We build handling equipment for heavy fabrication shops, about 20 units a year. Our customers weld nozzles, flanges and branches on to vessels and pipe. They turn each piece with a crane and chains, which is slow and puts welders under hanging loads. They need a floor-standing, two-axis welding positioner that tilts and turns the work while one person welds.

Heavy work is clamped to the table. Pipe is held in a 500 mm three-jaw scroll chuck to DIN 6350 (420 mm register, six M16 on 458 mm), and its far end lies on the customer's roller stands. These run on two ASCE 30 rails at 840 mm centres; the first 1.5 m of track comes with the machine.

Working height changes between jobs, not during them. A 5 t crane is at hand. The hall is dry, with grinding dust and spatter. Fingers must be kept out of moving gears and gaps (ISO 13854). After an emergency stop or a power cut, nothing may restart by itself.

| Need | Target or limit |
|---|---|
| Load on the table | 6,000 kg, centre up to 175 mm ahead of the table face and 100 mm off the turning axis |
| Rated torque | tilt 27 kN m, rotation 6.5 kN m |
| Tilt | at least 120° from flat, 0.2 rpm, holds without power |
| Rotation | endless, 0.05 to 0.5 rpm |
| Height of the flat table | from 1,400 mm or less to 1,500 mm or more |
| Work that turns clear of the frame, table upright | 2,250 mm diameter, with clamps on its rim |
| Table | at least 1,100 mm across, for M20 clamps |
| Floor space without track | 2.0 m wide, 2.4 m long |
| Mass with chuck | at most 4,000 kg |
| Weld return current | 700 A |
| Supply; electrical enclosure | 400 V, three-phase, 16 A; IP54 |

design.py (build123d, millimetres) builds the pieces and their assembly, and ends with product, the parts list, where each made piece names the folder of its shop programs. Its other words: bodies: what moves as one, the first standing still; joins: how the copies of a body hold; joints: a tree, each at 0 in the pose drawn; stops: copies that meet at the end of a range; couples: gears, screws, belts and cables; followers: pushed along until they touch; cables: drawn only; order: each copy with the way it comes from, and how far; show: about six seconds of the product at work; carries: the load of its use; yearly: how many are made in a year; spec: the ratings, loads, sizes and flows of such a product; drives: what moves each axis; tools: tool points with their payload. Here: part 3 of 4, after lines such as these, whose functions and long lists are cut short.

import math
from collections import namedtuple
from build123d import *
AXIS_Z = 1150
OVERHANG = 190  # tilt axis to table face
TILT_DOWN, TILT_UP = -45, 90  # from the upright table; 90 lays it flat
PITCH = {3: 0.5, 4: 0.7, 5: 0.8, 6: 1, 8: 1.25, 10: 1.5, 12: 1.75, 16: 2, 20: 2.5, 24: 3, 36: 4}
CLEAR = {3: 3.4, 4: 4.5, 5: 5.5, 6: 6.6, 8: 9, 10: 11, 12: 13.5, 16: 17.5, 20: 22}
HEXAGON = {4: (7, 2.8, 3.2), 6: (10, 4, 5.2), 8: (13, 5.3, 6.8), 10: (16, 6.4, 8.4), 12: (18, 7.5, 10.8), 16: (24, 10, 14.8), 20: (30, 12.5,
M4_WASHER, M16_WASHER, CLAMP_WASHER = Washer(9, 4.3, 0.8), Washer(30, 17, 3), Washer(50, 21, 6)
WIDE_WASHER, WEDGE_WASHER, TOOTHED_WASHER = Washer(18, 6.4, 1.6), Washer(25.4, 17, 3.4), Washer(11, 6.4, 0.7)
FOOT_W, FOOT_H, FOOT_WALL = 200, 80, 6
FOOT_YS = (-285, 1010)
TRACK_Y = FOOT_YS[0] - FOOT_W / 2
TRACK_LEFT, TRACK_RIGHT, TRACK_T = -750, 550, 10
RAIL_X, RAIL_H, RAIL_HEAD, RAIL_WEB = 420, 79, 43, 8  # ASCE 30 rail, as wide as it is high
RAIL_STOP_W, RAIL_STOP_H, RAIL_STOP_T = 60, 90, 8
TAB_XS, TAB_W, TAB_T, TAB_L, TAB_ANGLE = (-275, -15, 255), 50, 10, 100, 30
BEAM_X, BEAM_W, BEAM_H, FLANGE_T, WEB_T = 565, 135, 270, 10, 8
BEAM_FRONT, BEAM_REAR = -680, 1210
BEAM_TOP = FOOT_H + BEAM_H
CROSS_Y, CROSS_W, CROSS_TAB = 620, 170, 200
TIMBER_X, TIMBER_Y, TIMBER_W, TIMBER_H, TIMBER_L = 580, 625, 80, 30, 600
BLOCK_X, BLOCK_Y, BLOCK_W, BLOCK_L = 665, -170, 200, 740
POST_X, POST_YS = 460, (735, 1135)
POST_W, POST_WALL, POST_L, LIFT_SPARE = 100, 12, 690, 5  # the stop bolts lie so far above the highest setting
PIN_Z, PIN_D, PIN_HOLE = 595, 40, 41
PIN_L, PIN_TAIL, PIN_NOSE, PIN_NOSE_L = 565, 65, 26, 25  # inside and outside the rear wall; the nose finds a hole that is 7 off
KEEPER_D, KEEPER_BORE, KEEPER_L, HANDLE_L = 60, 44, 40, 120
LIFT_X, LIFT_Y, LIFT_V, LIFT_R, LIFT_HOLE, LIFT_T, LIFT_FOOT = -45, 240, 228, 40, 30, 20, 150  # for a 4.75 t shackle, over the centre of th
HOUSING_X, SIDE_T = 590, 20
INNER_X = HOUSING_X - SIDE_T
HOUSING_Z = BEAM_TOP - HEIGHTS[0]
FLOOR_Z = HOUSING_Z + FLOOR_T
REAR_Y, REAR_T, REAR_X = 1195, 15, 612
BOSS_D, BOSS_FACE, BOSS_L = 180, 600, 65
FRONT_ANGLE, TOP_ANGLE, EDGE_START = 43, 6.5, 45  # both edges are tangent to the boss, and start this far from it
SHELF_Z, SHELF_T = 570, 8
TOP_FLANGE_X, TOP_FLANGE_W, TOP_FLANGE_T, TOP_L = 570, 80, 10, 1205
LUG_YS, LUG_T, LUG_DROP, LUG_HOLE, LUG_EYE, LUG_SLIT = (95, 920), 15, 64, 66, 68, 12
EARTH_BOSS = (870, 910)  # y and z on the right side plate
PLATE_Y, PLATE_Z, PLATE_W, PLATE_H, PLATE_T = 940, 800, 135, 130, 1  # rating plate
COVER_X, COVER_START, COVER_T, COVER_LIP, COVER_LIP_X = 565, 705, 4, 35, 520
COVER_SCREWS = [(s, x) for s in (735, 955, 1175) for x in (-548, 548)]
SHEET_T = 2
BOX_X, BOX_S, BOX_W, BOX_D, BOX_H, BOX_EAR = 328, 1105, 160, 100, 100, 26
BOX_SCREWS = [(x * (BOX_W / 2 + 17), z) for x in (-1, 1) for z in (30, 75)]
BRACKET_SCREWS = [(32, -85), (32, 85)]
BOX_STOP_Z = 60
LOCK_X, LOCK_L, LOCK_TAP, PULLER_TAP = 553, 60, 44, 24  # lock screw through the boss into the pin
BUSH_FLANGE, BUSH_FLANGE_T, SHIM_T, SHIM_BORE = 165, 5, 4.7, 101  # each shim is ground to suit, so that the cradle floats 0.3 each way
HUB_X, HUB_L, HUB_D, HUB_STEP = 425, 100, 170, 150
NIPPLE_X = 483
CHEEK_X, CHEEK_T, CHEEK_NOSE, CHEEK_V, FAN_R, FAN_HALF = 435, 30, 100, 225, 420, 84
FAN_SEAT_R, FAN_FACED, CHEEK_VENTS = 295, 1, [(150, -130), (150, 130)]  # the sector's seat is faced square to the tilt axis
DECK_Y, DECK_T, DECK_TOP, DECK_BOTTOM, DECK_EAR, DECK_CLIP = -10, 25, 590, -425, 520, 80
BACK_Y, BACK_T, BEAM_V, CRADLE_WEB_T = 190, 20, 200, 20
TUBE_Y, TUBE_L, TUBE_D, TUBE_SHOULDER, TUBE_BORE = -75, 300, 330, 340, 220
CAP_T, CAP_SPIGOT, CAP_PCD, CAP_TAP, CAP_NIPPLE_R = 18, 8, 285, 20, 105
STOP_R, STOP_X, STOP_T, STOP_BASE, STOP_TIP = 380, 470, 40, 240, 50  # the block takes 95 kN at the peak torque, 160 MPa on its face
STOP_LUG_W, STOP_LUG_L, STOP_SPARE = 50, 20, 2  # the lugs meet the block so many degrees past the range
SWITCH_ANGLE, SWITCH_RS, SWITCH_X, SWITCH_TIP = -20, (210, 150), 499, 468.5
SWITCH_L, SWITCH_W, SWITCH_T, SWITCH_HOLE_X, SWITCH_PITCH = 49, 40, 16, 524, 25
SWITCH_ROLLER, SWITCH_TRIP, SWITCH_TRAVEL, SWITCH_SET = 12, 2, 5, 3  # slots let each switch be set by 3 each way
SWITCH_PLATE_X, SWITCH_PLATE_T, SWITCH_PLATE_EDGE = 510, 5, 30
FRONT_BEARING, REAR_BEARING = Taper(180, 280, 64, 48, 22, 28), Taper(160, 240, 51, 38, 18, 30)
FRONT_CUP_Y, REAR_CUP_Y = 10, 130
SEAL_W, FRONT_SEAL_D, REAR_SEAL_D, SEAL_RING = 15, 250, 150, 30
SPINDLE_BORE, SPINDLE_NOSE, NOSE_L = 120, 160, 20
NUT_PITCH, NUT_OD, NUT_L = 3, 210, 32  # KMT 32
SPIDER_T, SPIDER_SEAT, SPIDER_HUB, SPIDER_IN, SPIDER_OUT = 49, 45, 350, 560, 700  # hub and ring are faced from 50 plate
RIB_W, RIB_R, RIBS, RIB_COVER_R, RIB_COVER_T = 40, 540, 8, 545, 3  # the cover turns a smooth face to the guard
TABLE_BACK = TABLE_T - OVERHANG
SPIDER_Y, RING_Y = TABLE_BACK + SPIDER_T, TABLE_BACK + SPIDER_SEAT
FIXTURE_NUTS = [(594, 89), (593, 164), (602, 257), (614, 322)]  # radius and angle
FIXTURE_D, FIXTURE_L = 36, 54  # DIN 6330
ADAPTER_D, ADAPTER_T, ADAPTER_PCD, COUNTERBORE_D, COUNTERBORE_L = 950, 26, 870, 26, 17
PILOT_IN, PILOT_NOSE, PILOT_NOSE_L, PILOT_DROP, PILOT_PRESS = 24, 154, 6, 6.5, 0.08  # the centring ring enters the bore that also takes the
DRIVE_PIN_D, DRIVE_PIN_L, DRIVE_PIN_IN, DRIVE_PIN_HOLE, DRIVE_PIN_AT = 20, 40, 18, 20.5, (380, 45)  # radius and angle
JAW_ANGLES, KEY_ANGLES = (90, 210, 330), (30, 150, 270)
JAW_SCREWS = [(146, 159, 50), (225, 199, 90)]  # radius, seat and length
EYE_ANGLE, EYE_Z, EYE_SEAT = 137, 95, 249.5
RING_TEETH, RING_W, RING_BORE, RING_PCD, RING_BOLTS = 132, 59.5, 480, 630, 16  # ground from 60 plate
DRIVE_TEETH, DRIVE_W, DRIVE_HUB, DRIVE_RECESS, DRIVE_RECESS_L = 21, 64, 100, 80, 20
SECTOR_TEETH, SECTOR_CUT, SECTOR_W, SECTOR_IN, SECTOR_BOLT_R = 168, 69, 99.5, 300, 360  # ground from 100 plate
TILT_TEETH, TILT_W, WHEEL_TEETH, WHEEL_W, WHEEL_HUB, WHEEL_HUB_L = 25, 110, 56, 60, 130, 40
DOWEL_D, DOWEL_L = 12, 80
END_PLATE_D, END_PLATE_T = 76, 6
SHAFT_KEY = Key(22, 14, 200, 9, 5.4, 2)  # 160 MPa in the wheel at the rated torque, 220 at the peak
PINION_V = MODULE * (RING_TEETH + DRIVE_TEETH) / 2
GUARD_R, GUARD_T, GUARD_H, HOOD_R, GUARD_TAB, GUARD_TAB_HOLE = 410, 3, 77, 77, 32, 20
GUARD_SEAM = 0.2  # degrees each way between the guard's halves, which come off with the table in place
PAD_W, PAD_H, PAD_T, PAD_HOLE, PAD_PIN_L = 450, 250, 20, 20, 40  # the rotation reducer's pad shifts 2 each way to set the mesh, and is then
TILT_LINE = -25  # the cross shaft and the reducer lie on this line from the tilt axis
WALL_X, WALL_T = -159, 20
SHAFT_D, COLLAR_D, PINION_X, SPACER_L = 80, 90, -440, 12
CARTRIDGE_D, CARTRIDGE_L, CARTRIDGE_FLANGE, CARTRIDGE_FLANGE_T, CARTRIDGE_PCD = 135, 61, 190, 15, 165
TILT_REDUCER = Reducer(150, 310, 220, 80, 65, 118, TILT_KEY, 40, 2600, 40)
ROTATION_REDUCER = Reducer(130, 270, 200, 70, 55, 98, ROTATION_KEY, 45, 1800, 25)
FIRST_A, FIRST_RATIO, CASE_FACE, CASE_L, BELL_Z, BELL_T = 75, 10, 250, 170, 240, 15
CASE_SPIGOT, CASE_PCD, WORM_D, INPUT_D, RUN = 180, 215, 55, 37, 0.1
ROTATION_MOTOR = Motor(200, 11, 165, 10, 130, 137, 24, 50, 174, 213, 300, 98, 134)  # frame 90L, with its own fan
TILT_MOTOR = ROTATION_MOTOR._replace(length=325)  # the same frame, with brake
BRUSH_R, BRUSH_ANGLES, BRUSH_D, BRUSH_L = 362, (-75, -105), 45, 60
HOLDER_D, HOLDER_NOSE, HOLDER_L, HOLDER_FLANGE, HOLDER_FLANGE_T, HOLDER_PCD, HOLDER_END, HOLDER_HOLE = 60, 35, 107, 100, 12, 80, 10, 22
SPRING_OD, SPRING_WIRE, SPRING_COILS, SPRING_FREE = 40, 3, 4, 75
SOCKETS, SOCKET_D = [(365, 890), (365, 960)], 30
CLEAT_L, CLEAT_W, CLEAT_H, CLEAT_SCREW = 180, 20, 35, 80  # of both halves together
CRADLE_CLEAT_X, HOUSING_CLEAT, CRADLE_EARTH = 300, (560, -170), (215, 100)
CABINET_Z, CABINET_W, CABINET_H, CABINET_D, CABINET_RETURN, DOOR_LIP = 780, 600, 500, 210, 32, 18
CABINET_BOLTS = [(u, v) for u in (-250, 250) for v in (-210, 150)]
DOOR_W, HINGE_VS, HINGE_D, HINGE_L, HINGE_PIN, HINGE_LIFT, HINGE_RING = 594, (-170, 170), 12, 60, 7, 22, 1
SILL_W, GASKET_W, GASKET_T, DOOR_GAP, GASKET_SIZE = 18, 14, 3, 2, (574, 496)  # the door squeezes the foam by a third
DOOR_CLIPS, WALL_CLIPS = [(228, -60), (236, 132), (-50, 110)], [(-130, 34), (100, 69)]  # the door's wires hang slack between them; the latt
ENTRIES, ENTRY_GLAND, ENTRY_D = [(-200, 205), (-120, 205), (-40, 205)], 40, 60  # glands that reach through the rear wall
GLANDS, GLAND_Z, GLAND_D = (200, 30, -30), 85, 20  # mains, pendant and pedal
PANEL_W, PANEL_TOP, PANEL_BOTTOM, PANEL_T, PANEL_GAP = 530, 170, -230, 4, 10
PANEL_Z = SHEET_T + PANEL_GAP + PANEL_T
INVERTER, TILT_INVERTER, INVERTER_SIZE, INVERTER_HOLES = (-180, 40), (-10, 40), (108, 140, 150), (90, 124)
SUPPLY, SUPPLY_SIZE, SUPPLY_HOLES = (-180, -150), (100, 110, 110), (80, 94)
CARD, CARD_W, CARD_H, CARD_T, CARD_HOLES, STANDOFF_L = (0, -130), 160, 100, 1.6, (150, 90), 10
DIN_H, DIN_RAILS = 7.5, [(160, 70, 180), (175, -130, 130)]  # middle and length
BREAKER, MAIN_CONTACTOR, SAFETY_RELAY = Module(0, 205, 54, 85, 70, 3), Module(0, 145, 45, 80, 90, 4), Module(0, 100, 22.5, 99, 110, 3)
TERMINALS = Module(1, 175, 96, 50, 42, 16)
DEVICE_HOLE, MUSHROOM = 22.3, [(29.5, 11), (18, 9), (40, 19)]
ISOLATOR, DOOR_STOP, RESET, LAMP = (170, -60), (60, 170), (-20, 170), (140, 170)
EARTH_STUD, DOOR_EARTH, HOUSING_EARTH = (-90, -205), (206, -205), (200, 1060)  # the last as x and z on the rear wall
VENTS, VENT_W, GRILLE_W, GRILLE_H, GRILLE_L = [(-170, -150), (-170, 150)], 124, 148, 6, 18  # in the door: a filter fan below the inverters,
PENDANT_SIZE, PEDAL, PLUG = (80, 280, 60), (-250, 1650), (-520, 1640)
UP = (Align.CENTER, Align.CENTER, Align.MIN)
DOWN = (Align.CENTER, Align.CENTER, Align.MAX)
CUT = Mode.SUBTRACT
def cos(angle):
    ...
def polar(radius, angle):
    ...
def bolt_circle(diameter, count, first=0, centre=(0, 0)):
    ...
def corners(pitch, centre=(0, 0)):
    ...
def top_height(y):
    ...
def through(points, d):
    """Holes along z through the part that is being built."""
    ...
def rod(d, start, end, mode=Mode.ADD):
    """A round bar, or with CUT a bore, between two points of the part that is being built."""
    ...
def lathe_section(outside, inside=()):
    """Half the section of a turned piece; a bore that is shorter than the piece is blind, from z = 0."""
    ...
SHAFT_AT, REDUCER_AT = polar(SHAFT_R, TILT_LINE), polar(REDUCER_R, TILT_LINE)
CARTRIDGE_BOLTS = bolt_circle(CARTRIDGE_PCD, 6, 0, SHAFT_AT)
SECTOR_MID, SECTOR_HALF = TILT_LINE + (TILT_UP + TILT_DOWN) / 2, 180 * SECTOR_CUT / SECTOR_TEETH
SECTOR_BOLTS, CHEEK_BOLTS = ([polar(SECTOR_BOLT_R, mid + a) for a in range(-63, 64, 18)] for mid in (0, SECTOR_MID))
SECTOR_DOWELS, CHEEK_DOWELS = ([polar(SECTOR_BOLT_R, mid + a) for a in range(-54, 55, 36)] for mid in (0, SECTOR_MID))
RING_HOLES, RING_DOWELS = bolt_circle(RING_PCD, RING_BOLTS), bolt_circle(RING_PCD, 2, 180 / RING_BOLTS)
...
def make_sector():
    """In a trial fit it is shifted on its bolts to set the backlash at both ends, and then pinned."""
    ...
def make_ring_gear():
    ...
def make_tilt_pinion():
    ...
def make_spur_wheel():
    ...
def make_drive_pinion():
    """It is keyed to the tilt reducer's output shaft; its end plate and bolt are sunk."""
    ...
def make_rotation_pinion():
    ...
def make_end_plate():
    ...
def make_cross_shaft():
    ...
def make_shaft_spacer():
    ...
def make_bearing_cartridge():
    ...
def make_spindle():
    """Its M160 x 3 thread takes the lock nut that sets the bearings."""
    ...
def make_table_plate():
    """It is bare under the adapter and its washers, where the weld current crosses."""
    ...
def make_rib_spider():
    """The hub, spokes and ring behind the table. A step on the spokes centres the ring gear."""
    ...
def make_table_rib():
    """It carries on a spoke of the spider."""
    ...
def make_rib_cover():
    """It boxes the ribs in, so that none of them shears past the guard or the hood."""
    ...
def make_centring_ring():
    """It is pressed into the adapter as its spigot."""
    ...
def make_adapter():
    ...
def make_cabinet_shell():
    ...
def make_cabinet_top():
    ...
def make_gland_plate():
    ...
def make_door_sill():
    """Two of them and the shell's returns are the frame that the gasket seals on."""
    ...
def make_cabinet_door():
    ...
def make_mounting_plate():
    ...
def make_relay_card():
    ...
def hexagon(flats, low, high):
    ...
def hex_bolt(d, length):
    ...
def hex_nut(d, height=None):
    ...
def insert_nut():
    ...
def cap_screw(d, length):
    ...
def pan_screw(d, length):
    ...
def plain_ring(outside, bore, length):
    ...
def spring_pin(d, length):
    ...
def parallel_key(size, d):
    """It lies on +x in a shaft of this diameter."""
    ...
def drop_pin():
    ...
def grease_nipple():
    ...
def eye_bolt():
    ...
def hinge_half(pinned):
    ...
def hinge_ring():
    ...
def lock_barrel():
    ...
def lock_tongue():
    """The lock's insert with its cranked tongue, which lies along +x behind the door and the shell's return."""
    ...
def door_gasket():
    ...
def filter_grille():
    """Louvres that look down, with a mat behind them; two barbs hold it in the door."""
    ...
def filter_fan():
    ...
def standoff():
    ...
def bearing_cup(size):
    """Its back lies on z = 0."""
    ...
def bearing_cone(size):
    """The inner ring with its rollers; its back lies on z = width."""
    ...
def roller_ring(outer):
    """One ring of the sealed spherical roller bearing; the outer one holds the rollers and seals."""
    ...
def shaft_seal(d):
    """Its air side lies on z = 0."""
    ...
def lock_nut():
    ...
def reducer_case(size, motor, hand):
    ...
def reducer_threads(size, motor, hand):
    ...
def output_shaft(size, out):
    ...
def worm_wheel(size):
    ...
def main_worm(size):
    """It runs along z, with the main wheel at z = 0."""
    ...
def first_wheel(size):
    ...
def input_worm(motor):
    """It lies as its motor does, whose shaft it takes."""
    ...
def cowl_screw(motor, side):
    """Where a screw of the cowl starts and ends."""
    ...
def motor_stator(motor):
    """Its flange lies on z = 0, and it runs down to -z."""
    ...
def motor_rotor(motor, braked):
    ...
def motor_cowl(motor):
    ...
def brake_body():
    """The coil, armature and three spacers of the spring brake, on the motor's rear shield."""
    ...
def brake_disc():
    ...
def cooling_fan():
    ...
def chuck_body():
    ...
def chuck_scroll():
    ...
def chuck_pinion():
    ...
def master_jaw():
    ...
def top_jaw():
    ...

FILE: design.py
# Bought: electrics

def limit_switch():
    with BuildPart() as switch:
        with Locations((SWITCH_X, 0)):
            Box(SWITCH_L, SWITCH_W, SWITCH_T, align=(Align.MIN, Align.CENTER, Align.CENTER))
        rod(14, (SWITCH_X - 10, 0, 0), (SWITCH_X, 0, 0))
        rod(10 + RUN, (SWITCH_X - 10, 0, 0), (SWITCH_X + 10 + SWITCH_TRAVEL, 0, 0), CUT)
        through([(SWITCH_HOLE_X, s * SWITCH_PITCH / 2) for s in (-1, 1)], CLEAR[4])
    return switch.part


def switch_plunger():
    with BuildPart() as plunger:
        rod(10, (SWITCH_TIP + 8, 0, 0), (SWITCH_X + 10, 0, 0))
        rod(SWITCH_ROLLER, (SWITCH_TIP + SWITCH_ROLLER / 2, -2.5, 0), (SWITCH_TIP + SWITCH_ROLLER / 2, 2.5, 0))
    return plunger.part


def carbon_brush():
    with BuildPart() as brush:
        revolve(lathe_section([(BRUSH_D, BRUSH_L), (SPRING_OD - 2 * SPRING_WIRE - 2, 8)]), Axis.Z)
    return brush.part


def panel_part(head, barrel, depth):
    """The part of a panel fitting that goes in from the front; head is a row of (diameter, length) from the panel's face."""
    with BuildPart() as part:
        revolve(lathe_section(head), Axis.Z)
        Cylinder(barrel / 2, depth, align=DOWN)
    return part.part


def weld_socket():
    with BuildPart() as socket:
        add(panel_part([(44, 6), (36, 12)], SOCKET_D, 34))
        rod(13, (0, 0, 18), (0, 0, -12), CUT)
    return socket.part


def cable_gland():
    with BuildPart() as gland:
        add(panel_part([(24, 27)], GLAND_D, 9))
        add(hexagon(25, 0, 16))
        through([(0, 0)], 13)
    return gland.part


def entry_gland():
    with BuildPart() as gland:
        add(panel_part([(45, 38)], ENTRY_GLAND, 10))
        add(hexagon(46, 0, 24))
        through([(0, 0)], 30)
    return gland.part


def panel_nut(d):
    with BuildPart() as nut:
        add(hexagon(1.3 * d, 0, 6))
        through([(0, 0)], d)
    return nut.part


def contact_block(width, depth):
    """The fixing ring of a 22 mm device, with its contacts behind."""
    with BuildPart() as block:
        Cylinder(14.5, 14, align=UP)
        with Locations((0, 0, 14)):
            Box(width, 40, depth - 14, align=UP)
        Cylinder(11, 14, align=UP, mode=CUT)
    return block.part


def isolator_handle():
    with BuildPart() as handle:
        add(panel_part([(64, 6), (50, 12)], 22, 13))
        with Locations((0, 0, 18)):
            Box(12, 56, 18, align=UP)
    return handle.part


def wire_clip():
    """The wires run through it along y."""
    with BuildPart() as clip:
        with BuildSketch(Plane.XZ):
            RectangleRounded(22, 38, 4, align=(Align.CENTER, Align.MIN))
            with Locations((0, 2)):
                RectangleRounded(18, 34, 2, align=(Align.CENTER, Align.MIN), mode=CUT)
        extrude(amount=4, both=True)
        Box(28, 28, 2, align=UP)
    return clip.part


def din_rail(length):
    half = [(12.5, 1), (12.5, DIN_H), (17.5, DIN_H), (17.5, DIN_H - 1), (13.5, DIN_H - 1), (13.5, 0)]
    with BuildPart() as rail:
        with BuildSketch(Plane.YZ):
            Polygon(*half[::-1], *[(-y, z) for y, z in half], align=None)
        extrude(amount=length / 2, both=True)
        through([(s * (length / 2 - 8), 0) for s in (-1, 1)], CLEAR[4])
    return rail.part


def din_module(size):
    """A device that clips over the rail, whose face is z = 0."""
    with BuildPart() as module:
        with Locations((0, 0, -4)):
            Box(size.width, size.height, 0.7 * size.depth, align=UP)
            Box(size.width, size.height / 2, size.depth, align=UP)
        Box(size.width, 35.1, 1.05, align=DOWN, mode=CUT)
        Box(size.width, 34, 4, align=DOWN, mode=CUT)
        with Locations((0, 0, 0.7 * size.depth - 4)), GridLocations(size.width / size.poles, 0.76 * size.height, size.poles, 2):
            Cylinder(0.3 * size.width / size.poles, 5, align=DOWN, mode=CUT)  # terminal screws
    return module.part


def screwed_unit(size, holes):
    """An inverter or a transformer, on a base with four holes."""
    width, height, depth = size
    with BuildPart() as unit:
        Box(width, height, 4, align=UP)
        Box(width, holes[1] - 20, depth, align=UP)
        with Locations((0, 0, 25)), GridLocations(10, holes[1] - 20, 8, 2):
            Box(4, 6, 30, mode=CUT)  # vents
        through(corners(holes), CLEAR[4])
    return unit.part


def pendant_case():
    width, height, depth = PENDANT_SIZE
    with BuildPart() as case:
        Box(width, height, depth, align=UP)
        fillet(case.edges().filter_by(Axis.Z), 10)
        with Locations((0, -20, depth)), GridLocations(36, 45, 2, 3):
            Cylinder(14, 10, align=UP)  # tilt up and down, turn left and right, stop, pedal on
        with Locations((0, -110, depth)):
            Cylinder(12, 18, align=UP)  # speed knob
        revolve(Pos(0, 95, depth) * lathe_section(MUSHROOM), Axis((0, 95, 0), (0, 0, 1)))
    return case.part


def foot_switch():
    with BuildPart() as pedal:
        Box(132, 170, 125, align=UP)
        fillet(pedal.edges().filter_by(Axis.Y).group_by(Axis.Z)[-1], 25)
        offset(amount=-3, openings=pedal.faces().sort_by(Axis.Y)[-1])
        with BuildSketch(Plane.YZ):
            Polygon((-82, 3), (45, 3), (45, 26), (-82, 34), align=None)
        extrude(amount=45, both=True)
    return pedal.part


def mains_plug():
    with BuildPart() as plug:
        revolve(lathe_section([(28, 25), (50, 50), (64, 25), (56, 37)]), Axis.Z)
        rod(50, (0, 0, 137), (0, 0, 102), CUT)
        for x, y in bolt_circle(26.5, 5):
            rod(5, (x, y, 102), (x, y, 135))
    return plug.part


# Frames of the assembly

AXIS = Pos(0, 0, AXIS_Z)
FLIP = Rot(180, 0, 0)
OVER = Plane((0, 0, 0), (0, 1, 0), (0, 0, -1)).location  # turned over, with x and y exchanged


def spin(angle):
    return Rot(0, 0, angle)


def rightward(x, y=0, v=0):
    return AXIS * Pos(x, y, v) * Plane.YZ.location


def leftward(x, y=0, v=0):
    return rightward(x, y, v) * FLIP


def outward(side, x):
    return rightward(x) if side > 0 else leftward(-x)


def forward(y, x=0, v=0):
    return AXIS * Pos(x, y, v) * Plane.XZ.location


def backward(y, x=0, v=0):
    return forward(y, x, v) * FLIP


TOP = AXIS * Rot(-TOP_ANGLE, 0, 0) * Pos(0, 0, BOSS_D / 2)
ON_COVER = TOP * Pos(0, 0, TOP_FLANGE_T + COVER_T)
ON_BOX = ON_COVER * Pos(BOX_X, BOX_S)
BOX_BACK = ON_BOX * Rot(-90, 0, 0)
SWITCHES = AXIS * Rot(SWITCH_ANGLE, 0, 0)
CHUCK = forward(-OVERHANG - ADAPTER_T)
CABINET = Plane((0, REAR_Y + REAR_T, CABINET_Z), (-1, 0, 0), (0, 1, 0)).location
PANEL = CABINET * Pos(0, 0, PANEL_Z)
DOOR = CABINET * Pos(0, 0, CABINET_D + DOOR_GAP + SHEET_T)
LOCK = DOOR * Pos(*DOOR_LOCK) * spin(180)
HINGES = [CABINET * Pos(HINGE_U, v, HINGE_W - HINGE_D / 2) for v in HINGE_VS]
UNDER_CABINET = CABINET * Pos(0, -CABINET_H / 2) * Rot(90, 0, 0)
PENDANT = CABINET * Pos(CABINET_W / 2, 60, CABINET_D / 2) * Rot(0, 90, 0)
CRADLE_CLEAT = backward(BACK_Y + BACK_T, CRADLE_CLEAT_X) * spin(-90)
WALL_CLEAT = leftward(INNER_X, *HOUSING_CLEAT) * spin(-90)
PINS = [forward(REAR_Y + REAR_T, x, PIN_Z - AXIS_Z) * Rot(0, 180, 0) for x in (-POST_X, POST_X)]
POSTS = [Pos(side * POST_X, y) * spin(90 - 90 * side) for y in POST_YS for side in (-1, 1)]

Drive = namedtuple("Drive", "name case size motor hand output box pinion")
TILT = Drive("Tilt", rightward(WALL_X, *REDUCER_AT), TILT_REDUCER, TILT_MOTOR, -1, TILT_LINE, 180, "Drive pinion")
ROTATION = Drive("Rotation", backward(DECK_Y + PAD_T, 0, PINION_V), ROTATION_REDUCER, ROTATION_MOTOR, 1, -90, 90, "Rotation pinion")
DRIVES = (TILT, ROTATION)


def worm_place(drive):
    return drive.case * Pos(0, drive.hand * drive.size.worm_a, CASE_L / 2) * Rot(0, 90, 0)


def motor_place(drive):
    return drive.case * Pos(drive.size.first_x, drive.hand * (drive.size.worm_a + FIRST_A), BELL_Z) * FLIP * spin(drive.box)


def pinion_place(drive):
    return drive.case * spin(drive.output) * Pos(0, 0, drive.size.pinion_l - DRIVE_OUT[drive.name]) * FLIP


def recess_place(drive):
    return pinion_place(drive) * Pos(0, 0, drive.size.pinion_l - DRIVE_RECESS_L)


def on_shaft(x):
    return rightward(x, *SHAFT_AT) * spin(TILT_LINE + 180)


def on_rail(size):
    return PANEL * Pos(size.u, DIN_RAILS[size.rail][1], DIN_H)


def copies_at(frame, points, piece, z=0):
    return [frame * Pos(x, y, z) * piece for x, y in points]


def tapped(d, start, end, pitch=None, male=False):
    return {"male": male, "d": d, "pitch": pitch or PITCH[d], "from": list(start), "to": list(end)}


if __name__ == "__main__":
    SIDES = (-1, 1)
    foot, web, bottom_flange, beam_flange, cross_member, post, sleeve = make_foot(), make_beam_web(), make_bottom_flange(), make_beam_flange(), make_cross_member(), make_post(), make_sleeve()
    gusset, rail, rail_stop, tab, height_pin, lug, top_flange = make_post_gusset(), make_rail(), make_rail_stop(), make_track_tab(), make_height_pin(), make_lifting_lug(), make_top_flange()
    boss, trunnion, hub, bush, cradle_web, cartridge = make_trunnion_boss(), make_trunnion_pin(), make_cradle_boss(), make_trunnion_bush(), make_cradle_web(), make_bearing_cartridge()
    end_plate, holder, cleat, nipple, dowel, rib = make_end_plate(), make_brush_holder(), make_cable_cleat(), grease_nipple(), spring_pin(DOWEL_D, DOWEL_L), make_table_rib()
    m6, m12, m20_nut, mushroom, contacts = hex_bolt(6, 12), hex_bolt(12, 35), hex_nut(20), panel_part(MUSHROOM, 22, 13), contact_block(30, 47)

    cam_angles = [SWITCH_ANGLE + end + math.copysign(math.degrees(CAM_LEAD / r), end) for r, end in zip(SWITCH_RS, (TILT_UP, TILT_DOWN))]
    stop_places = [spin(-TILT_LINE - end - s * STOP_SPARE) * Pos(STOP_R, -s * (STOP_TIP + STOP_LUG_W) / 2) for end, s in ((TILT_UP, 1), (TILT_DOWN, -1))]
    sector_place, guard_tab = rightward(-CHEEK_X - FAN_FACED) * spin(SECTOR_MID), make_guard_tab()
    drive_nip_place = rightward(WALL_X - WALL_T, *REDUCER_AT) * spin(TILT_LINE + 180) * Rot(180, 0, 0)
    assembly = Compound(children=[
        *[Pos(0, y, FOOT_H / 2) * foot for y in FOOT_YS],  # Foot
        *[Pos(s * BEAM_X, BEAM_FRONT, FOOT_H) * bottom_flange for s in SIDES],  # Bottom flange
        *[rightward(s * BEAM_X - WEB_T / 2, 0, FOOT_H + FLANGE_T - AXIS_Z) * web for s in SIDES],  # Beam web
        Pos(-BEAM_X, 0, BEAM_TOP) * Rot(0, 180, 0) * beam_flange,  # Beam flange-1
        Pos(BEAM_X, 0, BEAM_TOP - FLANGE_T) * beam_flange,  # Beam flange-2
        backward(CROSS_Y, 0, FOOT_H + BEAM_H / 2 - AXIS_Z) * spin(90) * cross_member,  # Cross member-1
        forward(BEAM_REAR, 0, FOOT_H + BEAM_H / 2 - AXIS_Z) * spin(90) * cross_member,  # Cross member-2
        *[place * Pos(0, s * POST_W / 2, FOOT_H + BEAM_H / 2) * Rot(90 * s, 0, 0) * gusset for place in POSTS for s in SIDES],  # Post gusset
        *[Pos(0, 0, BEAM_TOP) * place * post for place in POSTS],  # Post
        *[place * Pos(-POST_W / 2, 0, POST_STOP_Z) * Rot(0, -90, 0) * spin(90) * hex_bolt(10, 16) for place in POSTS],  # Stop bolt
        Pos(0, FOOT_YS[0], FOOT_H) * hex_nut(24),  # Earth nut-1
        Pos(0, FOOT_YS[0], FOOT_H + HEXAGON[24][2]) * hex_bolt(24, 30),  # Earth bolt-1
        Pos(TRACK_LEFT, TRACK_Y) * make_floor_plate(),  # Floor plate-1
        *[Pos(s * RAIL_X, TRACK_Y - RAIL_STOP_T, TRACK_T) * rail for s in SIDES],  # Rail
        *[forward(TRACK_Y, s * RAIL_X, TRACK_T - AXIS_Z) * rail_stop for s in SIDES],  # Rail stop
        *[rightward(x, TRACK_Y - TAB_L * cos(TAB_ANGLE), TRACK_T - AXIS_Z) * spin(TAB_ANGLE) * tab for x in TAB_XS],  # Track tab
        Pos(TIMBER_X, TIMBER_Y, BEAM_TOP + TIMBER_H / 2) * make_timber_strip(),  # Timber strip-1
        Pos(BLOCK_X, BLOCK_Y, FOOT_H / 2) * make_packing_block(),  # Packing block-1
        *[place * Pos(0, 0, -PIN_L) * height_pin for place in PINS],  # Height pin
        *[place * Pos(-HANDLE_L / 2, 0, KEEPER_L + DOWEL_D / 2) * Rot(0, 90, 0) * spring_pin(DOWEL_D, HANDLE_L) for place in PINS],  # Pin handle
        *[place * Pos(0, KEEPER_D / 2, KEEPER_L / 2) * Rot(-90, 0, 0) * drop_pin() for place in PINS],  # Drop pin

        rightward(-HOUSING_X) * make_left_side_plate(),  # Left side plate-1
        rightward(INNER_X) * make_right_side_plate(),  # Right side plate-1
        *[outward(s, BOSS_FACE - BOSS_L) * boss for s in SIDES],  # Trunnion boss
        AXIS * Rot(-FRONT_ANGLE, 0, 0) * Pos(0, 0, -BOSS_D / 2) * make_front_plate(),  # Front plate-1
        TOP * Pos(-TOP_FLANGE_X, 0, TOP_FLANGE_T) * Rot(0, 180, 0) * top_flange,  # Top flange-1
        TOP * Pos(TOP_FLANGE_X, 0) * top_flange,  # Top flange-2
        Pos(0, 0, SHELF_Z) * OVER * make_shelf(),  # Shelf-1
        Pos(0, 0, HOUSING_Z) * make_housing_floor(),  # Housing floor-1
        *[Pos(0, 0, FLOOR_Z) * place * sleeve for place in POSTS],  # Sleeve
        forward(REAR_Y + REAR_T, 0, -AXIS_Z) * make_rear_wall(),  # Rear wall-1
        *[place * make_pin_keeper() for place in PINS],  # Pin keeper
        rightward(WALL_X - WALL_T) * make_drive_wall(),  # Drive wall-1
        *[forward(y + (1 + s) * LUG_T / 2, s * HOUSING_X, top_height(y) - LUG_DROP) * Rot(0, 90 - 90 * s, 0) * lug for s in SIDES for y in LUG_YS],  # Lifting lug
        rightward(HOUSING_X, EARTH_BOSS[0], EARTH_BOSS[1] - AXIS_Z) * m20_nut,  # Earth boss-1
        rightward(HOUSING_X, PLATE_Y, PLATE_Z - AXIS_Z) * make_rating_plate(),  # Rating plate-1
        rightward(-INNER_X) * spin(TILT_LINE) * Pos(STOP_R - STOP_T / 2, 0) * Plane.YZ.location * make_stop_block(),  # Stop block-1
        SWITCHES * Pos(0, 0, -SWITCH_T / 2 - SWITCH_PLATE_T) * make_switch_plate(),  # Switch plate-1
        *copies_at(SWITCHES, [(0, r) for r in SWITCH_RS], limit_switch()),  # Limit switch
        *copies_at(SWITCHES, [(0, r) for r in SWITCH_RS], switch_plunger()),  # Switch plunger
        *copies_at(SWITCHES, SWITCH_SCREWS, cap_screw(4, 30), SWITCH_T / 2),  # Switch screw
        *copies_at(SWITCHES, SWITCH_SCREWS, FLIP * plain_ring(*M4_WASHER), -SWITCH_T / 2 - SWITCH_PLATE_T),  # Switch washer
        *copies_at(SWITCHES, SWITCH_SCREWS, FLIP * insert_nut(), -SWITCH_T / 2 - SWITCH_PLATE_T - M4_WASHER.thickness),  # Switch nut
        *[outward(s, HUB_X) * trunnion for s in SIDES],  # Trunnion pin
        *[outward(s, BOSS_FACE - BOSS_L - SHIM_T) * make_thrust_shim() for s in SIDES],  # Thrust shim
        *[forward(COUNTERBORE_L - BOSS_D / 2, s * LOCK_X) * cap_screw(16, LOCK_L) for s in SIDES],  # Lock screw
        ON_COVER * OVER * make_top_cover(),  # Top cover-1
        *copies_at(ON_COVER, [(x, s) for s, x in COVER_SCREWS], hex_bolt(8, 16)),  # Cover bolt
        ON_BOX * spin(90) * make_box_bracket(),  # Box bracket-1
        *copies_at(ON_BOX * spin(90), BRACKET_SCREWS, hex_bolt(6, 16), COVER_T),  # Bracket bolt
        *copies_at(ON_BOX * spin(90), BRACKET_SCREWS, FLIP * hex_nut(6), -COVER_T),  # Bracket nut
        BOX_BACK * Pos(0, 0, -BOX_D) * make_top_box(),  # Top box-1
        ON_BOX * Pos(0, 0, BOX_H) * make_box_lid(),  # Box lid-1
        *copies_at(BOX_BACK * FLIP, BOX_SCREWS, pan_screw(4, 8), SHEET_T),  # Box screw
        BOX_BACK * Pos(0, -BOX_STOP_Z, COVER_T) * mushroom,  # Emergency stop-1
        BOX_BACK * Pos(0, -BOX_STOP_Z) * FLIP * contacts,  # Stop contacts-1

        on_shaft(SHAFT_X) * make_cross_shaft(),  # Cross shaft-1
        *[on_shaft(KEY_X) * spin(a) * parallel_key(SHAFT_KEY, SHAFT_D) for a in (0, 180)],  # Shaft key
        on_shaft(PINION_X) * make_tilt_pinion(),  # Tilt pinion-1
        on_shaft(WHEEL_X - WHEEL_HUB_L) * make_spur_wheel(),  # Spur wheel-1
        on_shaft(WHEEL_X + WHEEL_W) * make_shaft_spacer(),  # Shaft spacer-1
        *[on_shaft(x) * roller_ring(False) for x in ROLLER_XS],  # Roller bearing inner
        *[on_shaft(x) * roller_ring(True) for x in ROLLER_XS],  # Roller bearing outer
        leftward(CARTRIDGE_L - HOUSING_X, *SHAFT_AT) * cartridge,  # Bearing cartridge-1
        rightward(WALL_X - CARTRIDGE_L, *SHAFT_AT) * cartridge,  # Bearing cartridge-2
        *[leftward(-HOUSING_X - CARTRIDGE_FLANGE_T, y, v) * m12 for y, v in CARTRIDGE_BOLTS],  # Cartridge bolt
        *copies_at(rightward(WALL_X + CARTRIDGE_FLANGE_T), CARTRIDGE_BOLTS, m12),  # Cartridge bolt
        on_shaft(-INNER_X) * make_tilt_nip_guard(),  # Tilt nip guard-1
        drive_nip_place * make_drive_nip_guard(),  # Drive nip guard-1
        drive_nip_place * Pos(0, 0, DRIVE_NIP.length) * make_nip_guard_lid(),  # Nip guard lid-1
        *[rightward(x, *nip.at) * spin(a) * Pos(nip.radius + GUARD_T, 0) * guard_tab for nip, x in ((TILT_NIP, -INNER_X), (DRIVE_NIP, WALL_X - WALL_T - GUARD_T)) for a in nip.tabs],  # Guard tab
        *copies_at(rightward(GUARD_T - INNER_X), TILT_NIP_BOLTS, m6),  # Nip guard bolt
        *[leftward(WALL_X - WALL_T - GUARD_T, y, v) * m6 for y, v in DRIVE_NIP_BOLTS],  # Nip guard bolt

        TILT.case * reducer_case(TILT.size, TILT.motor, TILT.hand),  # Tilt reducer-1
        TILT.case * spin(TILT.output) * output_shaft(TILT.size, DRIVE_OUT["Tilt"]),  # Tilt output shaft-1
        TILT.case * spin(TILT.output) * worm_wheel(TILT.size),  # Tilt worm wheel-1
        worm_place(TILT) * main_worm(TILT.size),  # Tilt main worm-1
        worm_place(TILT) * first_wheel(TILT.size),  # Tilt first wheel-1
        motor_place(TILT) * input_worm(TILT.motor),  # Tilt input worm-1
        motor_place(TILT) * motor_stator(TILT.motor),  # Tilt motor-1
        motor_place(TILT) * motor_rotor(TILT.motor, True),  # Tilt rotor-1
        motor_place(TILT) * motor_cowl(TILT.motor),  # Tilt cowl-1
        motor_place(TILT) * brake_body(),  # Brake-1
        motor_place(TILT) * brake_disc(),  # Brake disc-1
        *copies_at(motor_place(TILT) * FLIP, bolt_circle(TILT.motor.pcd, 4, 45), hex_bolt(10, 25), TILT.motor.flange_t),  # Tilt motor bolt
        ROTATION.case * reducer_case(ROTATION.size, ROTATION.motor, ROTATION.hand),  # Rotation reducer-1
        ROTATION.case * spin(ROTATION.output) * output_shaft(ROTATION.size, DRIVE_OUT["Rotation"]),  # Rotation output shaft-1
        ROTATION.case * spin(ROTATION.output) * worm_wheel(ROTATION.size),  # Rotation worm wheel-1
        worm_place(ROTATION) * main_worm(ROTATION.size),  # Rotation main worm-1
        worm_place(ROTATION) * first_wheel(ROTATION.size),  # Rotation first wheel-1
        motor_place(ROTATION) * input_worm(ROTATION.motor),  # Rotation input worm-1
        motor_place(ROTATION) * motor_stator(ROTATION.motor),  # Rotation motor-1
        motor_place(ROTATION) * motor_rotor(ROTATION.motor, False),  # Rotation rotor-1
        motor_place(ROTATION) * motor_cowl(ROTATION.motor),  # Rotation cowl-1
        motor_place(ROTATION) * cooling_fan(),  # Cooling fan-1
        *copies_at(motor_place(ROTATION) * FLIP, bolt_circle(ROTATION.motor.pcd, 4, 45), hex_bolt(10, 25), ROTATION.motor.flange_t),  # Rotation motor bolt
        *[bolt for drive, t in zip(DRIVES, (WALL_T, PAD_T)) for bolt in copies_at(drive.case * FLIP, bolt_circle(CASE_PCD, 6), hex_bolt(12, 40), t)],  # Reducer bolt
        *[motor_place(drive) * Pos(cowl_screw(drive.motor, s)[0]) * Rot(0, 90 * s, 0) * pan_screw(4, 10) for drive in DRIVES for s in SIDES],  # Cowl screw
        pinion_place(TILT) * make_drive_pinion(),  # Drive pinion-1
        pinion_place(ROTATION) * make_rotation_pinion(),  # Rotation pinion-1
        *[recess_place(drive) * end_plate for drive in DRIVES],  # End plate
        *[recess_place(drive) * Pos(0, 0, END_PLATE_T) * plain_ring(*WEDGE_WASHER) for drive in DRIVES],  # Lock washer
        *[recess_place(drive) * Pos(0, 0, END_PLATE_T + WEDGE_WASHER.thickness) * hex_bolt(16, 35) for drive in DRIVES],  # End bolt
        forward(DECK_Y + PAD_T) * make_reducer_pad(),  # Reducer pad-1
        *[backward(DECK_Y + PAD_T, *at) * plain_ring(*M16_WASHER) for at in PAD_BOLTS],  # Pad washer
        *[backward(DECK_Y + PAD_T + M16_WASHER.thickness, *at) * hex_bolt(16, 45) for at in PAD_BOLTS],  # Pad bolt
        *copies_at(forward(DECK_Y + PAD_T), PAD_PINS, spring_pin(DOWEL_D, PAD_PIN_L)),  # Pad pin

        forward(DECK_Y) * make_deck(),  # Deck-1
        *[AXIS * Pos(0, DECK_Y, v) * cradle_web for v in (-BEAM_V, BEAM_V - CRADLE_WEB_T)],  # Cradle web
        backward(BACK_Y) * make_back_plate(),  # Back plate-1
        rightward(LIFT_X - LIFT_T / 2) * make_lifting_eye(),  # Lifting eye-1
        backward(TUBE_Y) * make_bearing_tube(),  # Bearing tube-1
        rightward(-CHEEK_X - CHEEK_T) * make_left_cheek(),  # Left cheek-1
        rightward(CHEEK_X) * make_right_cheek(),  # Right cheek-1
        *[outward(s, HUB_X) * hub for s in SIDES],  # Cradle boss
        *[outward(s, HUB_X) * bush for s in SIDES],  # Trunnion bush
        *[backward(HUB_D / 2, s * NIPPLE_X) * nipple for s in SIDES],  # Grease nipple
        *[leftward(-CHEEK_X - CHEEK_T) * place * make_stop_lug() for place in stop_places],  # Stop lug
        *[rightward(CHEEK_X + CHEEK_T) * spin(a) * Pos(r, 0) * spin(90) * make_limit_cam() for r, a in zip(SWITCH_RS, cam_angles)],  # Limit cam
        sector_place * make_sector(),  # Sector-1
        *copies_at(sector_place, SECTOR_BOLTS, hex_bolt(20, 130), SECTOR_W),  # Sector bolt
        *copies_at(sector_place, SECTOR_DOWELS, dowel, FAN_FACED - CHEEK_T),  # Spring pin
        forward(FRONT_CUP_Y) * bearing_cup(FRONT_BEARING),  # Front cup-1
        forward(FRONT_CUP_Y) * bearing_cone(FRONT_BEARING),  # Front cone-1
        backward(REAR_CUP_Y) * bearing_cup(REAR_BEARING),  # Rear cup-1
        backward(REAR_CUP_Y) * bearing_cone(REAR_BEARING),  # Rear cone-1
        backward(TUBE_Y) * shaft_seal(FRONT_SEAL_D),  # Front seal-1
        forward(TUBE_Y + TUBE_L + CAP_T) * shaft_seal(REAR_SEAL_D),  # Rear seal-1
        backward(TUBE_Y + TUBE_L - CAP_SPIGOT) * make_rear_cap(),  # Rear cap-1
        *copies_at(backward(TUBE_Y + TUBE_L + CAP_T), CAP_HOLES, hex_bolt(10, 35)),  # Cap bolt
        backward(TUBE_Y + TUBE_L + CAP_T, 0, CAP_NIPPLE_R) * nipple,  # Grease nipple-3
        forward(DECK_Y - DECK_T) * spin(180 + GUARD_SEAM) * make_gear_guard(),  # Gear guard-1
        *[forward(DECK_Y - DECK_T) * spin(a) * make_guard_wing() for a in (GUARD_SEAM, 90 + GUARD_GAP)],  # Guard wing
        forward(DECK_Y - DECK_T, 0, PINION_V) * make_pinion_hood(),  # Pinion hood-1
        *[forward(DECK_Y - DECK_T) * spin(a) * Pos(GUARD_R + GUARD_T, 0) * guard_tab for a in GUARD_ANGLES],  # Guard tab
        *copies_at(forward(DECK_Y - DECK_T - GUARD_T), GUARD_SCREWS, hex_bolt(6, 16)),  # Guard bolt
        *[backward(DECK_Y - HOLDER_NOSE, *at) * holder for at in BRUSHES],  # Brush holder
        *[backward(DECK_Y + HOLDER_FLANGE_T, *at) * plain_ring(*WIDE_WASHER) for at in HOLDER_SCREWS],  # Holder washer
        *[backward(DECK_Y + HOLDER_FLANGE_T + WIDE_WASHER.thickness, *at) * cap_screw(6, 25) for at in HOLDER_SCREWS],  # Holder screw
        *[backward(RING_Y + RING_W, *at) * carbon_brush() for at in BRUSHES],  # Brush
        *[backward(RING_Y + RING_W + BRUSH_L, *at) * make_brush_spring() for at in BRUSHES],  # Brush spring
        *[place * Pos(0, s * CLEAT_W / 2, CLEAT_H / 2) * Rot(90 * s, 0, 0) * cleat for place in (CRADLE_CLEAT, WALL_CLEAT) for s in SIDES],  # Cable cleat
        *[place * Pos(s * CLEAT_SCREW, 0, CLEAT_H) * cap_screw(6, 45) for place in (CRADLE_CLEAT, WALL_CLEAT) for s in SIDES],  # Cleat screw

        backward(SPIDER_Y - NOSE_L) * make_spindle(),  # Spindle-1
        backward(NUT_Y) * lock_nut(),  # Lock nut-1
        forward(TABLE_BACK) * make_table_plate(),  # Table plate-1
        backward(TABLE_BACK) * make_rib_spider(),  # Rib spider-1
        *[backward(TABLE_BACK) * spin(360 * (k + 0.5) / RIBS) * Pos(SPIDER_OUT / 2, 0) * rib for k in range(RIBS)],  # Table rib
        backward(TABLE_BACK + RIB_W) * make_rib_cover(),  # Rib cover-1
        *copies_at(forward(-OVERHANG), [polar(*at) for at in FIXTURE_NUTS], hex_nut(FIXTURE_D, FIXTURE_L)),  # Fixture nut
        *copies_at(forward(TABLE_BACK), TABLE_HOLES, cap_screw(20, 80)),  # Table screw
        backward(RING_Y) * make_ring_gear(),  # Ring gear-1
        *copies_at(backward(RING_Y + RING_W), RING_HOLES, hex_bolt(16, 90)),  # Gear bolt
        *copies_at(backward(RING_Y - DOWEL_L / 2), RING_DOWELS, dowel),  # Spring pin
        forward(-OVERHANG) * make_adapter(),  # Adapter-1
        forward(TABLE_BACK + PILOT_IN) * make_centring_ring(),  # Centring ring-1
        forward(DRIVE_PIN_L - DRIVE_PIN_IN - OVERHANG, *polar(*DRIVE_PIN_AT)) * spring_pin(DRIVE_PIN_D, DRIVE_PIN_L),  # Drive pin-1
        *copies_at(backward(TABLE_BACK), ADAPTER_HOLES, plain_ring(*CLAMP_WASHER)),  # Adapter washer
        *copies_at(backward(TABLE_BACK + CLAMP_WASHER.thickness), ADAPTER_HOLES, hex_bolt(20, 90)),  # Adapter bolt
        *copies_at(CHUCK, ADAPTER_HOLES, m20_nut),  # Adapter nut
        *copies_at(backward(-OVERHANG - COUNTERBORE_L), CHUCK_HOLES, cap_screw(16, 35)),  # Chuck screw
        CHUCK * chuck_body(),  # Chuck body-1
        CHUCK * chuck_scroll(),  # Chuck scroll-1
        *[CHUCK * spin(a) * chuck_pinion() for a in KEY_ANGLES],  # Chuck pinion
        *[CHUCK * spin(a) * master_jaw() for a in JAW_ANGLES],  # Master jaw
        *[CHUCK * spin(a) * top_jaw() for a in JAW_ANGLES],  # Top jaw
        *copies_at(CHUCK, [polar(JAW_SCREWS[0][0], a) for a in JAW_ANGLES], cap_screw(20, JAW_SCREWS[0][2]), JAW_SCREWS[0][1]),  # Inner jaw screw
        *copies_at(CHUCK, [polar(JAW_SCREWS[1][0], a) for a in JAW_ANGLES], cap_screw(20, JAW_SCREWS[1][2]), JAW_SCREWS[1][1]),  # Outer jaw screw
        CHUCK * spin(EYE_ANGLE) * Pos(EYE_SEAT, 0, EYE_Z) * Plane.YZ.location * eye_bolt(),  # Eye bolt-1

        CABINET * make_cabinet_shell(),  # Cabinet shell-1
        UNDER_CABINET * Pos(0, 0, -CABINET_H - SHEET_T) * make_cabinet_top(),  # Cabinet top-1
        UNDER_CABINET * make_gland_plate(),  # Gland plate-1
        *copies_at(CABINET, [(0, s * (CABINET_H - SILL_W) / 2) for s in SIDES], make_door_sill(), CABINET_D - SHEET_T),  # Door sill
        *copies_at(CABINET, ENTRIES, FLIP * entry_gland()),  # Entry gland
        *copies_at(CABINET, ENTRIES, panel_nut(ENTRY_GLAND), SHEET_T),  # Entry nut
        *copies_at(UNDER_CABINET, [(u, GLAND_Z) for u in GLANDS], cable_gland(), SHEET_T),  # Cable gland
        *[UNDER_CABINET * Pos(u, GLAND_Z) * FLIP * panel_nut(GLAND_D) for u in GLANDS],  # Gland nut
        ON_COVER * OVER * Pos(*BOX_GLAND, COVER_T) * cable_gland(),  # Cable gland-4
        ON_COVER * OVER * Pos(*BOX_GLAND) * FLIP * panel_nut(GLAND_D),  # Gland nut-4
        *copies_at(CABINET, CABINET_BOLTS, plain_ring(16, 8.4, PANEL_GAP), SHEET_T),  # Panel spacer
        PANEL * Pos(0, 0, -PANEL_T) * make_mounting_plate(),  # Mounting plate-1
        *copies_at(PANEL, CABINET_BOLTS, hex_bolt(8, 25)),  # Cabinet bolt
        PANEL * Pos(*EARTH_STUD) * plain_ring(*TOOTHED_WASHER),  # Toothed washer-1
        PANEL * Pos(*EARTH_STUD, -PANEL_T) * FLIP * m6,  # Earth stud-1
        PANEL * Pos(*EARTH_STUD, TOOTHED_WASHER.thickness) * hex_nut(6),  # Stud nut-1
        backward(BACK_Y + BACK_T, *CRADLE_EARTH) * plain_ring(*TOOTHED_WASHER),  # Toothed washer-2
        backward(BACK_Y + BACK_T + TOOTHED_WASHER.thickness, *CRADLE_EARTH) * m6,  # Earth stud-2
        PANEL * Pos(*DIN_RAILS[0][:2]) * din_rail(DIN_RAILS[0][2]),  # Switchgear rail-1
        PANEL * Pos(*DIN_RAILS[1][:2]) * din_rail(DIN_RAILS[1][2]),  # Terminal rail-1
        *copies_at(PANEL, DIN_SCREWS, pan_screw(4, 8), 1),  # Panel screw
        *copies_at(PANEL, UNIT_SCREWS, pan_screw(4, 8), 4),  # Panel screw
        *copies_at(PANEL, [INVERTER, TILT_INVERTER], screwed_unit(INVERTER_SIZE, INVERTER_HOLES)),  # Inverter
        PANEL * Pos(*SUPPLY) * screwed_unit(SUPPLY_SIZE, SUPPLY_HOLES),  # Control transformer-1
        on_rail(BREAKER) * din_module(BREAKER),  # Breaker-1
        on_rail(MAIN_CONTACTOR) * din_module(MAIN_CONTACTOR),  # Contactor-1
        on_rail(SAFETY_RELAY) * din_module(SAFETY_RELAY),  # Safety relay-1
        on_rail(TERMINALS) * din_module(TERMINALS),  # Terminal row-1
        *copies_at(PANEL, CARD_SCREWS, standoff()),  # Standoff
        PANEL * Pos(*CARD, STANDOFF_L) * make_relay_card(),  # Relay card-1
        *copies_at(PANEL, CARD_SCREWS, pan_screw(3, 6), STANDOFF_L + CARD_T),  # Card screw
        DOOR * OVER * make_cabinet_door(),  # Cabinet door-1
        CABINET * Pos(0, 0, CABINET_D) * door_gasket(),  # Door gasket-1
        DOOR * Pos(*VENTS[0]) * filter_fan(),  # Filter fan-1
        DOOR * Pos(*VENTS[1]) * filter_grille(),  # Filter grille-1
        *[place * hinge_half(True) for place in HINGES],  # Hinge pin half

        *[place * hinge_ring() for place in HINGES],  # Hinge ring
        *[place * hinge_half(False) for place in HINGES],  # Hinge eye half
        *copies_at(DOOR, DOOR_CLIPS, FLIP * spin(90) * wire_clip(), -SHEET_T),  # Wire clip
        *[PANEL * Pos(CABINET_W / 2 - SHEET_T, v, level) * Rot(0, -90, 0) * wire_clip() for v, level in WALL_CLIPS],  # Wire clip
        LOCK * lock_barrel(),  # Lock barrel-1
        LOCK * lock_tongue(),  # Lock tongue-1
        LOCK * Pos(0, 0, -SHEET_T) * FLIP * panel_nut(22),  # Barrel nut-1
        DOOR * Pos(*DOOR_EARTH) * m6,  # Earth stud-3
        DOOR * Pos(*DOOR_EARTH, -SHEET_T) * FLIP * plain_ring(*TOOTHED_WASHER),  # Toothed washer-3
        DOOR * Pos(*DOOR_EARTH, -SHEET_T - TOOTHED_WASHER.thickness) * FLIP * hex_nut(6),  # Stud nut-2
        forward(REAR_Y, HOUSING_EARTH[0], HOUSING_EARTH[1] - AXIS_Z) * plain_ring(*TOOTHED_WASHER),  # Toothed washer-4
        forward(REAR_Y - TOOTHED_WASHER.thickness, HOUSING_EARTH[0], HOUSING_EARTH[1] - AXIS_Z) * m6,  # Earth stud-4
        DOOR * Pos(*DOOR_STOP) * mushroom,  # Emergency stop-2
        DOOR * Pos(*DOOR_STOP, -SHEET_T) * FLIP * contacts,  # Stop contacts-2
        DOOR * Pos(*RESET) * panel_part([(29.5, 11)], 22, 13),  # Reset button-1
        DOOR * Pos(*RESET, -SHEET_T) * FLIP * contacts,  # Reset contacts-1
        DOOR * Pos(*LAMP) * panel_part([(29, 3), (26, 9)], 22, 42),  # Signal lamp-1
        DOOR * Pos(*LAMP, -SHEET_T) * FLIP * panel_nut(22),  # Lamp nut-1
        DOOR * Pos(*ISOLATOR) * isolator_handle(),  # Isolator handle-1
        DOOR * Pos(*ISOLATOR, -SHEET_T) * FLIP * contact_block(58, 55),  # Isolator-1
        *[backward(REAR_Y + REAR_T, x, z - AXIS_Z) * weld_socket() for x, z in SOCKETS],  # Weld socket
        *[forward(REAR_Y, x, z - AXIS_Z) * panel_nut(SOCKET_D) for x, z in SOCKETS],  # Socket nut
        PENDANT * pendant_case(),  # Pendant-1
        Pos(*PEDAL) * foot_switch(),  # Foot switch-1
        Pos(*PLUG, 32) * Rot(-90, 0, 0) * mains_plug(),  # Mains plug-1
    ])


# The product: pieces

S355, S235, DC01, C45, CRMO, CASE_STEEL = "structural steel S355", "mild steel S235", "steel DC01", "steel C45", "alloy steel 42CrMo4", "case-hardening steel 16MnCr5"
PAINT, BARE, MILL_SCALE, BRIGHT, BLACK = "#477f86 paint", "#55524d steel", "#8c8c8a steel", "steel", "blackened steel"
MADE = [
    (S355, PAINT, "Foot, Bottom flange, Beam web, Beam flange, Post gusset, Post, Left side plate, Right side plate, Trunnion boss, Front plate, Top flange, Housing floor, Sleeve, Rear wall, Drive wall, Lifting lug, "
                  "Stop block, Switch plate, Deck, Cradle web, Back plate, Bearing tube, Left cheek, Right cheek, Cradle boss, Stop lug, Limit cam, Rear cap, Bearing cartridge, Table plate, Rib spider, "
                  "Table rib, Pin keeper, Reducer pad, Lifting eye"),
    (S235, PAINT, "Cross member, Shelf, Top cover, Box bracket, Tilt nip guard, Drive nip guard, Nip guard lid, Gear guard, Guard wing, Pinion hood, Guard tab, Rib cover"),
    (DC01, PAINT, "Top box, Box lid, Cabinet shell, Cabinet top, Gland plate, Door sill, Cabinet door"),
    (S235, MILL_SCALE, "Floor plate, Track tab"),
    (S235, BARE, "Rail stop"),
    (S355, BARE, "Adapter, Centring ring"),
    (S355, BLACK, "End plate, Shaft spacer"),
    (C45, BRIGHT, "Spindle, Sector, Ring gear, Thrust shim"),
    (CRMO, BRIGHT, "Height pin, Trunnion pin, Cross shaft, Tilt pinion, Spur wheel, Drive pinion, Rotation pinion"),
    ("phosphor bronze", "bronze", "Trunnion bush"),
    ("phenolic laminate", "brown plastic", "Brush holder"),
    ("spring steel", BRIGHT, "Brush spring"),
    ("aluminium 6061-T6", "aluminium", "Cable cleat"),
    ("aluminium 5052-H32", "#2c2f31 paint", "Rating plate"),
    ("galvanised steel DX51D", "zinc steel", "Mounting plate"),
    ("FR4", "green plastic", "Relay card"),
    ("pine", "pine", "Timber strip"),
    ("oak", "#5c5140 wood", "Packing block"),
]
STANDARD = {
    "ISO4017 M6x12": "Earth stud, Nip guard bolt", "ISO4017 M6x16": "Guard bolt, Bracket bolt", "ISO4017 M8x16": "Cover bolt", "ISO4017 M8x25": "Cabinet bolt",
    "ISO4017 M10x25": "Tilt motor bolt, Rotation motor bolt", "ISO4017 M10x35": "Cap bolt", "ISO4017 M10x16": "Stop bolt", "ISO4017 M12x35": "Cartridge bolt",
    "ISO4017 M12x40": "Reducer bolt", "ISO4017 M16x35": "End bolt", "ISO4017 M16x45": "Pad bolt", "ISO4017 M16x90": "Gear bolt", "ISO4017 M20x90": "Adapter bolt", "ISO4017 M20x130": "Sector bolt", "ISO4017 M24x30": "Earth bolt",
    "ISO4762 M4x30": "Switch screw", "ISO4762 M6x25": "Holder screw", "ISO4762 M6x45": "Cleat screw", "ISO4762 M16x35": "Chuck screw", "ISO4762 M16x60": "Lock screw",
    "ISO4762 M20x80": "Table screw", "ISO4762 M20x50": "Inner jaw screw", "ISO4762 M20x90": "Outer jaw screw",
    "ISO7045 M3x6": "Card screw", "ISO7045 M4x8": "Panel screw, Box screw", "ISO7045 M4x10": "Cowl screw",
    "ISO4032 M6": "Stud nut, Bracket nut", "ISO4032 M20": "Adapter nut, Earth boss", "ISO4032 M24": "Earth nut", "ISO7089 M4": "Switch washer", "ISO7089 M16": "Pad washer", "ISO10511 M4": "Switch nut",
}


def bought(name, *parts):
    """The pieces of one bought unit, each as (piece, material, finish, grams, threads...)."""
    return {piece: {"bought": name, "material": material, "finish": finish, "grams": grams, **({"threads": threads} if threads else {})} for piece, material, finish, grams, *threads in parts}


def barrel(d, length, pitch=1.5):
    return tapped(d, (0, 0, 0), (0, 0, -length), pitch, male=True)


def nut_thread(d, length, pitch=1.5):
    return tapped(d, (0, 0, 0), (0, 0, length), pitch)


def cowl_threads(motor):
    return [tapped(4, *cowl_screw(motor, side)) for side in (-1, 1)]


def reducer(drive, case, shaft, wheel):
    """The grams are those of its case, output shaft and main wheel."""
    size, end = drive.size, DRIVE_RECESS_L + 1 - DRIVE_OUT[drive.name]
    return bought(f"double worm reducer {FIRST_A}/{size.worm_a}, {FIRST_RATIO * size.ratio}:1, {size.newton_metres} N m, solid shaft {size.shaft} with two keys, "
                  f"in taper rollers for {size.kilonewtons} kN at the pinion, IEC B5 flange {drive.motor.flange}",
                  (f"{drive.name} reducer", "cast iron", "grey paint", case, *reducer_threads(size, drive.motor, drive.hand)),
                  (f"{drive.name} output shaft", C45, BRIGHT, shaft, tapped(16, (0, 0, end), (0, 0, end + 36))),
                  (f"{drive.name} worm wheel", "phosphor bronze", "bronze", wheel), (f"{drive.name} main worm", CASE_STEEL, BRIGHT, 4600),
                  (f"{drive.name} first wheel", "phosphor bronze", "bronze", 2800), (f"{drive.name} input worm", CASE_STEEL, BRIGHT, 1700))


pieces = {name: {"folder": name.lower().replace(" ", "_"), "material": material, "finish": finish} for material, finish, names in MADE for name in names.split(", ")}
pieces |= {name: {"bought": size} for size, names in STANDARD.items() for name in names.split(", ")}
pieces["Spindle"]["threads"] = [tapped(REAR_BEARING.bore, (0, 0, NUT_Y - SPIDER_Y + NOSE_L + 2), (0, 0, NUT_Y - SPIDER_Y + NOSE_L + NUT_L + 2), NUT_PITCH, male=True)]
for name in ("Earth boss", "Earth nut", "Earth bolt", "Adapter nut", "Adapter bolt"):
    pieces[name]["finish"] = PAINT if name == "Earth boss" else BARE
